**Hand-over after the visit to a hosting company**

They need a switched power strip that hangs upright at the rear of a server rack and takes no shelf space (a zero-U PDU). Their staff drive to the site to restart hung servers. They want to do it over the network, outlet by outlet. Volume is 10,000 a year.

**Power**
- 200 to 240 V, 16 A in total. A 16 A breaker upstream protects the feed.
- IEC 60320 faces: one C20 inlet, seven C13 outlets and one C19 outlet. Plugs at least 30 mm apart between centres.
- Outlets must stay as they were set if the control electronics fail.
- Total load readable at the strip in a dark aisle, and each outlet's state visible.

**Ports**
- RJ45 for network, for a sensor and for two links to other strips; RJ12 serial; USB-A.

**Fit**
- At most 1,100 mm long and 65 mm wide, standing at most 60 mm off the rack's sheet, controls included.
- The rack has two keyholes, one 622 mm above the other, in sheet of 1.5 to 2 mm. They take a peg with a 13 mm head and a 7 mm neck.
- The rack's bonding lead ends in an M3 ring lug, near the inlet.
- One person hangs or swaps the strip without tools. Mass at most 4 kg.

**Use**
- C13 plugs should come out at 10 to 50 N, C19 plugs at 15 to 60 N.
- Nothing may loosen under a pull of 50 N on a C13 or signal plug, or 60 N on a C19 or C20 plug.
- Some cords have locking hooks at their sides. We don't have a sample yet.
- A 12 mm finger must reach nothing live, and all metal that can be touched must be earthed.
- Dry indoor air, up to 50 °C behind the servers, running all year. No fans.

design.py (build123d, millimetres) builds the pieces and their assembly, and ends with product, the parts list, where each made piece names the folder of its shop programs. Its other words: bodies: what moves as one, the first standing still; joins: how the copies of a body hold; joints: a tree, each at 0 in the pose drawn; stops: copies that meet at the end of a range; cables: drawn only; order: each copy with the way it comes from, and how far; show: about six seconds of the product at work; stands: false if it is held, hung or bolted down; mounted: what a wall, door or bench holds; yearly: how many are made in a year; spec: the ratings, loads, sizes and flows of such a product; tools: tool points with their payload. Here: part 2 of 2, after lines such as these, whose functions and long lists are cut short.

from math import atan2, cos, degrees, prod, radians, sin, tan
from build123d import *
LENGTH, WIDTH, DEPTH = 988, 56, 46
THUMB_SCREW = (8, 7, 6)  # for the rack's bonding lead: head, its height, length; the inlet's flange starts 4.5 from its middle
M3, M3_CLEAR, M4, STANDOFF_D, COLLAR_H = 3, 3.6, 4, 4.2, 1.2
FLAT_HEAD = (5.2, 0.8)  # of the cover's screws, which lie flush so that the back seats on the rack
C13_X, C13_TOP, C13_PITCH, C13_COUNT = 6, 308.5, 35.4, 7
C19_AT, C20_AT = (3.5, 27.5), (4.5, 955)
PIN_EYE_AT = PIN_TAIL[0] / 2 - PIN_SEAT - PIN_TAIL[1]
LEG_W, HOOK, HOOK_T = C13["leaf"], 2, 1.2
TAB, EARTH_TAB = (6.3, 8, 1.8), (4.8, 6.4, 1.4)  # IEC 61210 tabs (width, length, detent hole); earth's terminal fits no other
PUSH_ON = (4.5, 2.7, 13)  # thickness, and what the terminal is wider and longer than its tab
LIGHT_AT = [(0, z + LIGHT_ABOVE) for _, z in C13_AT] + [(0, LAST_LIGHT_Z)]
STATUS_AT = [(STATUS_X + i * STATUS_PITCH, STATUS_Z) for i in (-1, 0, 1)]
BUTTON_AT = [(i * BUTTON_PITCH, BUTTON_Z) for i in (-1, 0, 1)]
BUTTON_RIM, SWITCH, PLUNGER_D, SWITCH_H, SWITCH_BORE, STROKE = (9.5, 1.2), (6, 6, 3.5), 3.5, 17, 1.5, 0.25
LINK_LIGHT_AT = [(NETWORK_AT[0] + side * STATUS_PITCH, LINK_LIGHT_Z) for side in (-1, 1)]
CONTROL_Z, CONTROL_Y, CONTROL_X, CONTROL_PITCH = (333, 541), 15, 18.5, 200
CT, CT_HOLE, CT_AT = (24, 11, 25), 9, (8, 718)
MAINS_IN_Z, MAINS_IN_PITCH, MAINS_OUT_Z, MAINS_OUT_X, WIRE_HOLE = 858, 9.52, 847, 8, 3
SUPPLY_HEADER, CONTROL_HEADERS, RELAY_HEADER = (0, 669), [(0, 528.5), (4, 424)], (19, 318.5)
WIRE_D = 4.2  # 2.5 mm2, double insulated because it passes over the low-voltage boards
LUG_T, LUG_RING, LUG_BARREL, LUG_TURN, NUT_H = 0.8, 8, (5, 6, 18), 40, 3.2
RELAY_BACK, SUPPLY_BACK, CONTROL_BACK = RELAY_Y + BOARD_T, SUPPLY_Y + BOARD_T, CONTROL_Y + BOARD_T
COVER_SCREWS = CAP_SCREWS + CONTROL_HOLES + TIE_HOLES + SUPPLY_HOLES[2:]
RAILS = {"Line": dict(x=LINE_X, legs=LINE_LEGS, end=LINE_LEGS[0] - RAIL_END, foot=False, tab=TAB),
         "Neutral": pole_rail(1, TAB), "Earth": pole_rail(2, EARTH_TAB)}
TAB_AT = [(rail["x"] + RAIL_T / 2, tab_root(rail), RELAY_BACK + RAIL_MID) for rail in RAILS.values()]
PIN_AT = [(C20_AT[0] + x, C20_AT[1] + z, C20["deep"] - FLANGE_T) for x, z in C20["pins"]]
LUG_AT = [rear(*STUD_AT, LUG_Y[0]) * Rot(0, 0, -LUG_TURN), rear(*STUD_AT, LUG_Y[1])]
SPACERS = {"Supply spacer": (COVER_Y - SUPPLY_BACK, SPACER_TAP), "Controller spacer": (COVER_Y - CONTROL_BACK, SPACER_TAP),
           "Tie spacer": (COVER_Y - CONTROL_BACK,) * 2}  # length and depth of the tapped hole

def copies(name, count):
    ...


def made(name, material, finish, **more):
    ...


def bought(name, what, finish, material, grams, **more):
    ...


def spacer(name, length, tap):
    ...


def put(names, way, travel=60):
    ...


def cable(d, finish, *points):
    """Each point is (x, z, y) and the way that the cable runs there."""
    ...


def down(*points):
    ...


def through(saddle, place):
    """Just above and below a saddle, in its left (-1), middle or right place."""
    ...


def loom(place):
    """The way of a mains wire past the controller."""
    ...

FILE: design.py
def lug_mouth(i, way):
    place = LUG_AT[i] * Location((0, -LUG_BARREL[2], LUG_BARREL[0] / 2), (90, 0, 0))
    return (place.position.X, place.position.Z, place.position.Y), list(way * place.z_axis.direction)


PAINT, BLACK, NYLON, STEEL = "#3e3e42 paint", "#46464a plastic", "PA6-GF30 V0", "galvanised steel DX51D"

BACKWARD, FORWARD, UPWARD, DOWNWARD = [0, 1, 0], [0, -1, 0], [0, 0, 1], [0, 0, -1]
KEYS = ["menu", "scroll", "select"]
JACKS = ["Network jack-1", *copies("Link jack", 3), "Serial jack-1", "USB jack-1"]
OUTLETS = copies("C13 outlet", C13_COUNT) + ["C19 outlet-1"]
CORES = copies("C13 core", C13_COUNT) + ["C19 core-1"]
CONTACTS = copies("C13 contact", 3 * C13_COUNT) + copies("C19 contact", 3)  # line, neutral, earth of each outlet
PINS = [*copies("Inlet pin", 2), "Earth pin-1"]
EYE = [(x, z, y - PIN_EYE_AT) for x, z, y in PIN_AT]
PIPES = copies("Status light pipe", len(STATUS_AT + LINK_LIGHT_AT))
TERMINALS = [*copies("Push-on terminal", 2), "Earth terminal-1"]
TAB_END = [(x, z + rail["tab"][1] + PUSH_ON[2], y) for (x, z, y), rail in zip(TAB_AT, RAILS.values())]
HOOK_IN = [[0, 0, HOOK], [0, 30, 0]]
CT_Y, LOOM_Y, HEADER_H, TERMINAL_H = SUPPLY_BACK + CT[2] - CT[0] / 2, 38, 9, 5

product = {
    "name": "Switched zero-U rack PDU",
    "yearly": 10000,
    "pieces": {
        **made("Front channel", STEEL, PAINT), **made("End cap", STEEL, PAINT), **made("Back cover", STEEL, PAINT),
        **made("Liner", "PC V0", "black plastic"), **made("Peg", "cold-heading steel C10C", "zinc steel"),
        **made("Rating label", "PET", "#4c4c50 plastic"), **made("Serial label", "PET", "#4c4c50 plastic"),
        **made("C13 label", "PET", "#4c4c50 plastic"),
        **made("C20 inlet", NYLON, BLACK), **made("C13 outlet", NYLON, BLACK), **made("C19 outlet", NYLON, BLACK),
        **made("C13 core", NYLON, BLACK, set=True), **made("C19 core", NYLON, BLACK, set=True),
        **made("Inlet pin", "brass C260", "tin"), **made("Earth pin", "brass C260", "tin"),
        **made("C13 contact", "brass C260", "tin"), **made("C19 contact", "brass C260", "tin"),
        **made("Line rail", "copper", "tin"), **made("Neutral rail", "copper", "tin"), **made("Earth rail", "copper", "tin"),
        **made("Outlet light pipe", "PC V0", "clear"), **made("Status light pipe", "PC V0", "clear"), **made("Window", "PC V0", "clear"),
        **made("Bezel", "PC-ABS V0", BLACK), **made("Button", "PC-ABS V0", "#c8c8cc plastic"),
        **made("Relay board", "FR4", "green"), **made("Supply board", "FR4", "green"), **made("Controller board", "FR4", "green"),
        **bought("Display", "graphic LCD module 128 x 128 with LED backlight, 3.3 V 0.2 W", "#8ab7d6 plastic", "glass", 18),

        **bought("Switch", "tactile switch 6 x 6 x 17, 3.4 N", "black plastic", "PA6", 0.3),
        **bought("Switch plunger", "tactile switch 6 x 6 x 17, 3.4 N", "black plastic", "PA6", 0.2),
        # the jacks' contacts, leads and shield tabs are not drawn
        **bought("Network jack", "RJ45 jack, top entry, shielded, with 10/100 magnetics", "#77777b plastic", "PBT-GF30", 5, inside="black plastic"),
        **bought("Link jack", "RJ45 jack, top entry", "#606064 plastic", "PBT-GF30", 3, inside="black plastic"),
        **bought("Serial jack", "RJ12 jack, top entry", "#606064 plastic", "PBT-GF30", 3, inside="black plastic"),
        **bought("USB jack", "USB-A receptacle, top entry", "nickel", "brass", 2, inside="black plastic"),
        **bought("Current transformer", "current transformer 20 A, 1000:1, board mount", "black plastic", "PBT-GF30", 16),
        **bought("Push-on terminal", "insulated push-on crimp terminal 6.3 x 0.8, 2.5 mm2", "blue plastic", "brass", 1),
        **bought("Earth terminal", "insulated push-on crimp terminal 4.8 x 0.8, 2.5 mm2", "blue plastic", "brass", 0.8),
        **bought("Wire saddle", "adhesive wire saddle 25 high, V0", "white plastic", "PA6 V0", 1),
        **bought("Earth lug", "ring crimp terminal M4, 2.5 mm2", "tin", "copper", 1),
        **bought("Earth washer", "toothed lock washer DIN 6797 A 4.3", "zinc steel", "spring steel", 0.1),
        # their toothed heads earth the cover, in bare countersinks
        **bought("Cover screw", "countersunk chassis screw M3 x 6, undercut head 5.2 with earthing teeth", "zinc steel", "steel", 0.35,
                 threads=[{"male": True, "d": M3, "pitch": 0.5, "from": [0, 0, -FLAT_HEAD[1]], "to": [0, 0, -6]}]),
        **bought("Thumb screw", "knurled thumb screw M3 x 6, head 8 x 7", "nickel", "brass", 3.3,
                 threads=[{"male": True, "d": M3, "pitch": 0.5, "from": [0, 0, 0], "to": [0, 0, -THUMB_SCREW[2]]}]),
        **{key: value for name, size in SPACERS.items() for key, value in spacer(name, *size).items()},
        "Earth stud": {"bought": "STUD M4x12"}, "Earth nut": {"bought": "ISO4032 M4"}, "Standoff": {"bought": "STANDOFF M3x8"},
        "Controller standoff": {"bought": f"STANDOFF M3x{CONTROL_Y}"},
        "Cap nut": {"bought": "CLINCH M3"}, "Peg nut": {"bought": "CLINCH M4"}, "Insert": {"bought": "INSERT M3x4"},
        **{name: {"bought": "ISO7045 M3x6"} for name in ("Supply screw", "Controller screw", "Tie screw")},
    },
    "bodies": {"frame": ["Front channel-1"], **{key: [f"Button-{i}", f"Switch plunger-{i}"] for i, key in enumerate(KEYS, 1)}},

    "joins": [
        *[[cap, "Front channel-1", "weld"] for cap in copies("End cap", 2)],
        # standoffs, stud and nuts are self-clinching
        *[[name, "Front channel-1", "press"] for name in [*copies("Standoff", 4), *copies("Controller standoff", 4), "Earth stud-1"]],
        *[[name, "Front channel-1", "snap"] for name in [*OUTLETS, "C20 inlet-1"]],
        *[[name, "Front channel-1", "glue"] for name in ("Rating label-1", "Serial label-1", "C13 label-1", *copies("Outlet light pipe", len(LIGHT_AT)))],
        *[[name, seat, "glue"] for name, seat in zip(copies("Wire saddle", 3), ("Front channel-1", "Front channel-1", "Controller board-1"))],
        *[[name, "Back cover-1", "press"] for name in copies("Peg nut", 2)],
        *[[name, f"End cap-{i // 2 + 1}", "press"] for i, name in enumerate(copies("Cap nut", 4))],
        *[["C20 inlet-1", name, "overmould"] for name in PINS],
        *[[core, outlet, "stake"] for core, outlet in zip(CORES, OUTLETS)],
        *[[name, "Relay board-1", "solder"] for name in CONTACTS + [f"{pole} rail-1" for pole in RAILS]],
        # a tail and the rail's leg or foot beside it share one through-hole joint of the board
        *[[name, "Neutral rail-1", "solder"] for name in CONTACTS[1::3]],
        *[[name, "Earth rail-1", "solder"] for name in CONTACTS[2::3]],
        *[[name, f"{pole} rail-1", "press"] for name, pole in zip(TERMINALS, RAILS)],  # sprung, with a detent
        ["Current transformer-1", "Supply board-1", "solder"],
        *[[name, "Bezel-1", "press"] for name in copies("Insert", 4)],  # knurled and set with heat
        *[[name, "Bezel-1", "glue"] for name in ("Window-1", *PIPES)],
        *[[name, "Controller board-1", "solder"] for name in [*JACKS, "Display-1", *copies("Switch", 3)]],
        *[[f"Button-{i}", f"Switch plunger-{i}", "press"] for i in (1, 2, 3)],
    ],
    "joints": [{"name": key, "type": "slide", "on": "frame", "moves": key, "at": [x, 0, z], "axis": BACKWARD, "range": [0, STROKE]}
               for key, (x, z) in zip(KEYS, BUTTON_AT)],
    # the dome that returns each plunger, and its outer stop, are inside the bought switch
    "stops": [{"joint": key, "at": STROKE, "between": [f"Switch plunger-{i}", f"Switch-{i}"]} for i, key in enumerate(KEYS, 1)],
    "cables": [
        # line and neutral, hooked through the pins' eyes and soldered, to the supply board's terminal block
        *[cable(WIRE_D, finish, *down(eye, (eye[0], 930, eye[2]), *through(0, side), (side * MAINS_IN_PITCH / 2, MAINS_IN_Z + 4, SUPPLY_BACK + TERMINAL_H)))
          for finish, eye, side in (("brown plastic", EYE[0], 1), ("blue plastic", EYE[1], -1))],
        # line through the current transformer to its rail, neutral to its rail
        cable(WIRE_D, "brown plastic", ((MAINS_OUT_X, MAINS_OUT_Z, SUPPLY_BACK), BACKWARD),
              *down((MAINS_OUT_X, 825, LOOM_Y), (MAINS_OUT_X, 760, LOOM_Y), (CT_AT[0], CT_AT[1] + CT[1], CT_Y),
                    (CT_AT[0], CT_AT[1] - CT[1], CT_Y), (CT_AT[0], 675, 30), *loom(-1), TAB_END[0])),
        cable(WIRE_D, "blue plastic", ((-MAINS_OUT_X, MAINS_OUT_Z, SUPPLY_BACK), BACKWARD),
              *down((-MAINS_OUT_X, 825, LOOM_Y), (-MAINS_OUT_X, 680, LOOM_Y), (-1, 635, LOOM_Y), *loom(1), (TAB_END[1][0], 360, TAB_END[1][2]), TAB_END[1])),
        # earth from the inlet to the stud, and from the stud to its rail
        cable(WIRE_D, "#7fae2a plastic", (EYE[2], DOWNWARD), ((C20_AT[0], 918, 20), [0, -0.7, -0.7]), lug_mouth(0, -1)),
        cable(WIRE_D, "#7fae2a plastic", lug_mouth(1, 1),
              *down((-13, 870, LOOM_Y), (-13, 680, LOOM_Y), (-7, 635, LOOM_Y), *loom(0), (TAB_END[2][0], 355, TAB_END[2][2]), TAB_END[2])),
        # six-way ribbons from supply board to controller and on to the relay board: drawn round, without their plugs
        cable(3, "grey plastic", ((*SUPPLY_HEADER, SUPPLY_BACK + HEADER_H), BACKWARD), *down((4, 652, 20), (10, 600, 16), (6, 545, 30)),
              ((*CONTROL_HEADERS[0], CONTROL_BACK + HEADER_H), FORWARD)),
        cable(3, "grey plastic", ((*CONTROL_HEADERS[1], CONTROL_BACK + HEADER_H), BACKWARD), *down((10, 405, 29), (13.5, 340, 27.5)),
              ((16.5, 328, 39), [0.4, 0.3, -0.85]), ((*RELAY_HEADER, RELAY_BACK + HEADER_H), FORWARD)),
    ],
    "order": [
        {"put": ["Front channel-1"]},
        *[step for i, way in ((1, DOWNWARD), (2, UPWARD)) for step in (
            {"group": f"cap {i}", "steps": [{"put": [f"End cap-{i}"]}, put(copies("Cap nut", 4)[2 * i - 2:2 * i], FORWARD)]},
            put([f"@cap {i}"], way))],
        put([*copies("Standoff", 4), *copies("Controller standoff", 4), "Earth stud-1"], FORWARD),  # then the channel is coated outside
        {"group": "inlet", "steps": [{"put": PINS}, put(["C20 inlet-1"], BACKWARD)]},  # it is moulded round the pins, not slid on
        put(["@inlet"], FORWARD),
        *[step for i, name in enumerate(OUTLETS) for step in (
            {"group": f"outlet {i + 1}", "steps": [{"put": [name]}, put(CONTACTS[3 * i:3 * i + 3], FORWARD), put([CORES[i]], FORWARD)]},
            put([f"@outlet {i + 1}"], FORWARD))],
        *[put([f"Earth {name}-{i}"], BACKWARD) for i in (1, 2) for name in ("washer", "lug", "nut")],
        put(copies("Outlet light pipe", len(LIGHT_AT)), BACKWARD),
        # the relay board is tested with its line rail before it goes over the tails
        {"group": "relays", "steps": [{"put": ["Relay board-1"]}, {"put": ["Line rail-1"], "path": HOOK_IN}]},
        put(["@relays"], BACKWARD), {"put": ["Neutral rail-1", "Earth rail-1"], "path": HOOK_IN},
        {"group": "bezel", "steps": [{"put": ["Bezel-1"]}, put(copies("Insert", 4), BACKWARD), put(["Window-1", *PIPES], BACKWARD)]},
        put(["@bezel"], FORWARD),
        {"group": "controller", "steps": [{"put": ["Controller board-1"]}, put([*JACKS, "Display-1"], FORWARD),
                                          put(copies("Switch", 3) + copies("Switch plunger", 3), FORWARD), put(copies("Button", 3), FORWARD),
                                          put(copies("Tie screw", 2), FORWARD), put(copies("Tie spacer", 2), BACKWARD)]},
        put(["@controller"], BACKWARD), put(copies("Controller screw", 4) + copies("Controller spacer", 4), BACKWARD),
        put(copies("Wire saddle", 3), BACKWARD), {"put": TERMINALS, "path": [[0, 0, TAB[1] + 2], [0, 30, 0]]},
        {"group": "supply", "steps": [{"put": ["Supply board-1"]}, put(["Current transformer-1"], BACKWARD)]},
        put(["@supply"], BACKWARD), put(copies("Supply screw", 2) + copies("Supply spacer", 2), BACKWARD),
        put(["Liner-1"], BACKWARD),  # once wires and ribbons are connected
        # the cover is coated after its nuts are clinched, and the pegs go in with thread locker
        {"group": "cover", "steps": [{"put": ["Back cover-1"]}, put(copies("Peg nut", 2), FORWARD), put(copies("Peg", 2), BACKWARD)]},
        put(["@cover"], BACKWARD), put(copies("Cover screw", len(COVER_SCREWS)), BACKWARD),
        put(["Rating label-1", "Serial label-1", "C13 label-1", "Thumb screw-1"], FORWARD),
    ],
    "show": [{"light": True, "seconds": 1.5}, *[{"move": {key: to}, "seconds": 0.7} for key in KEYS for to in (STROKE, 0)]],
    "stands": False,
    "mounted": copies("Peg", 2),
    "spec": {
        "size": [LENGTH, WIDTH, None], "grams": 3230, "volts": 230, "watts": 3680, "ip": 20,
        "mates": [["C20 inlet-1", "C20"], ["C13 core-1", "C13"], ["C19 core-1", "C19"],
                  ["Network jack-1", "RJ45 jack"], ["Link jack-1", "RJ45 jack"]],
        # its weight keeps it in the keyholes, with no latch: it is lifted, then drawn off toward its face
        "swap": {"pull": UPWARD, "grip": "Front channel-1", "tools": False},
        "amps": {"Line rail-1": 16, "Neutral rail-1": 16, "Earth rail-1": 16, "Inlet pin-1": 16, "C19 contact-1": 16, "C13 contact-1": 10},
        # also live: the boards' mains copper, and the inlet pins while the cord's connector covers them
        "live": {name: 230 for name in ["Line rail-1", "Neutral rail-1", *CONTACTS[0::3], *CONTACTS[1::3]]},
        "loads": [{"on": "C19 outlet-1", "newtons": 60, "way": FORWARD}, {"on": "C20 inlet-1", "newtons": 60, "way": FORWARD},
                  {"on": "C13 outlet-4", "newtons": 50, "way": FORWARD},
                  {"on": "Serial jack-1", "newtons": 50, "way": FORWARD}],  # plugs pulled out
    },
}
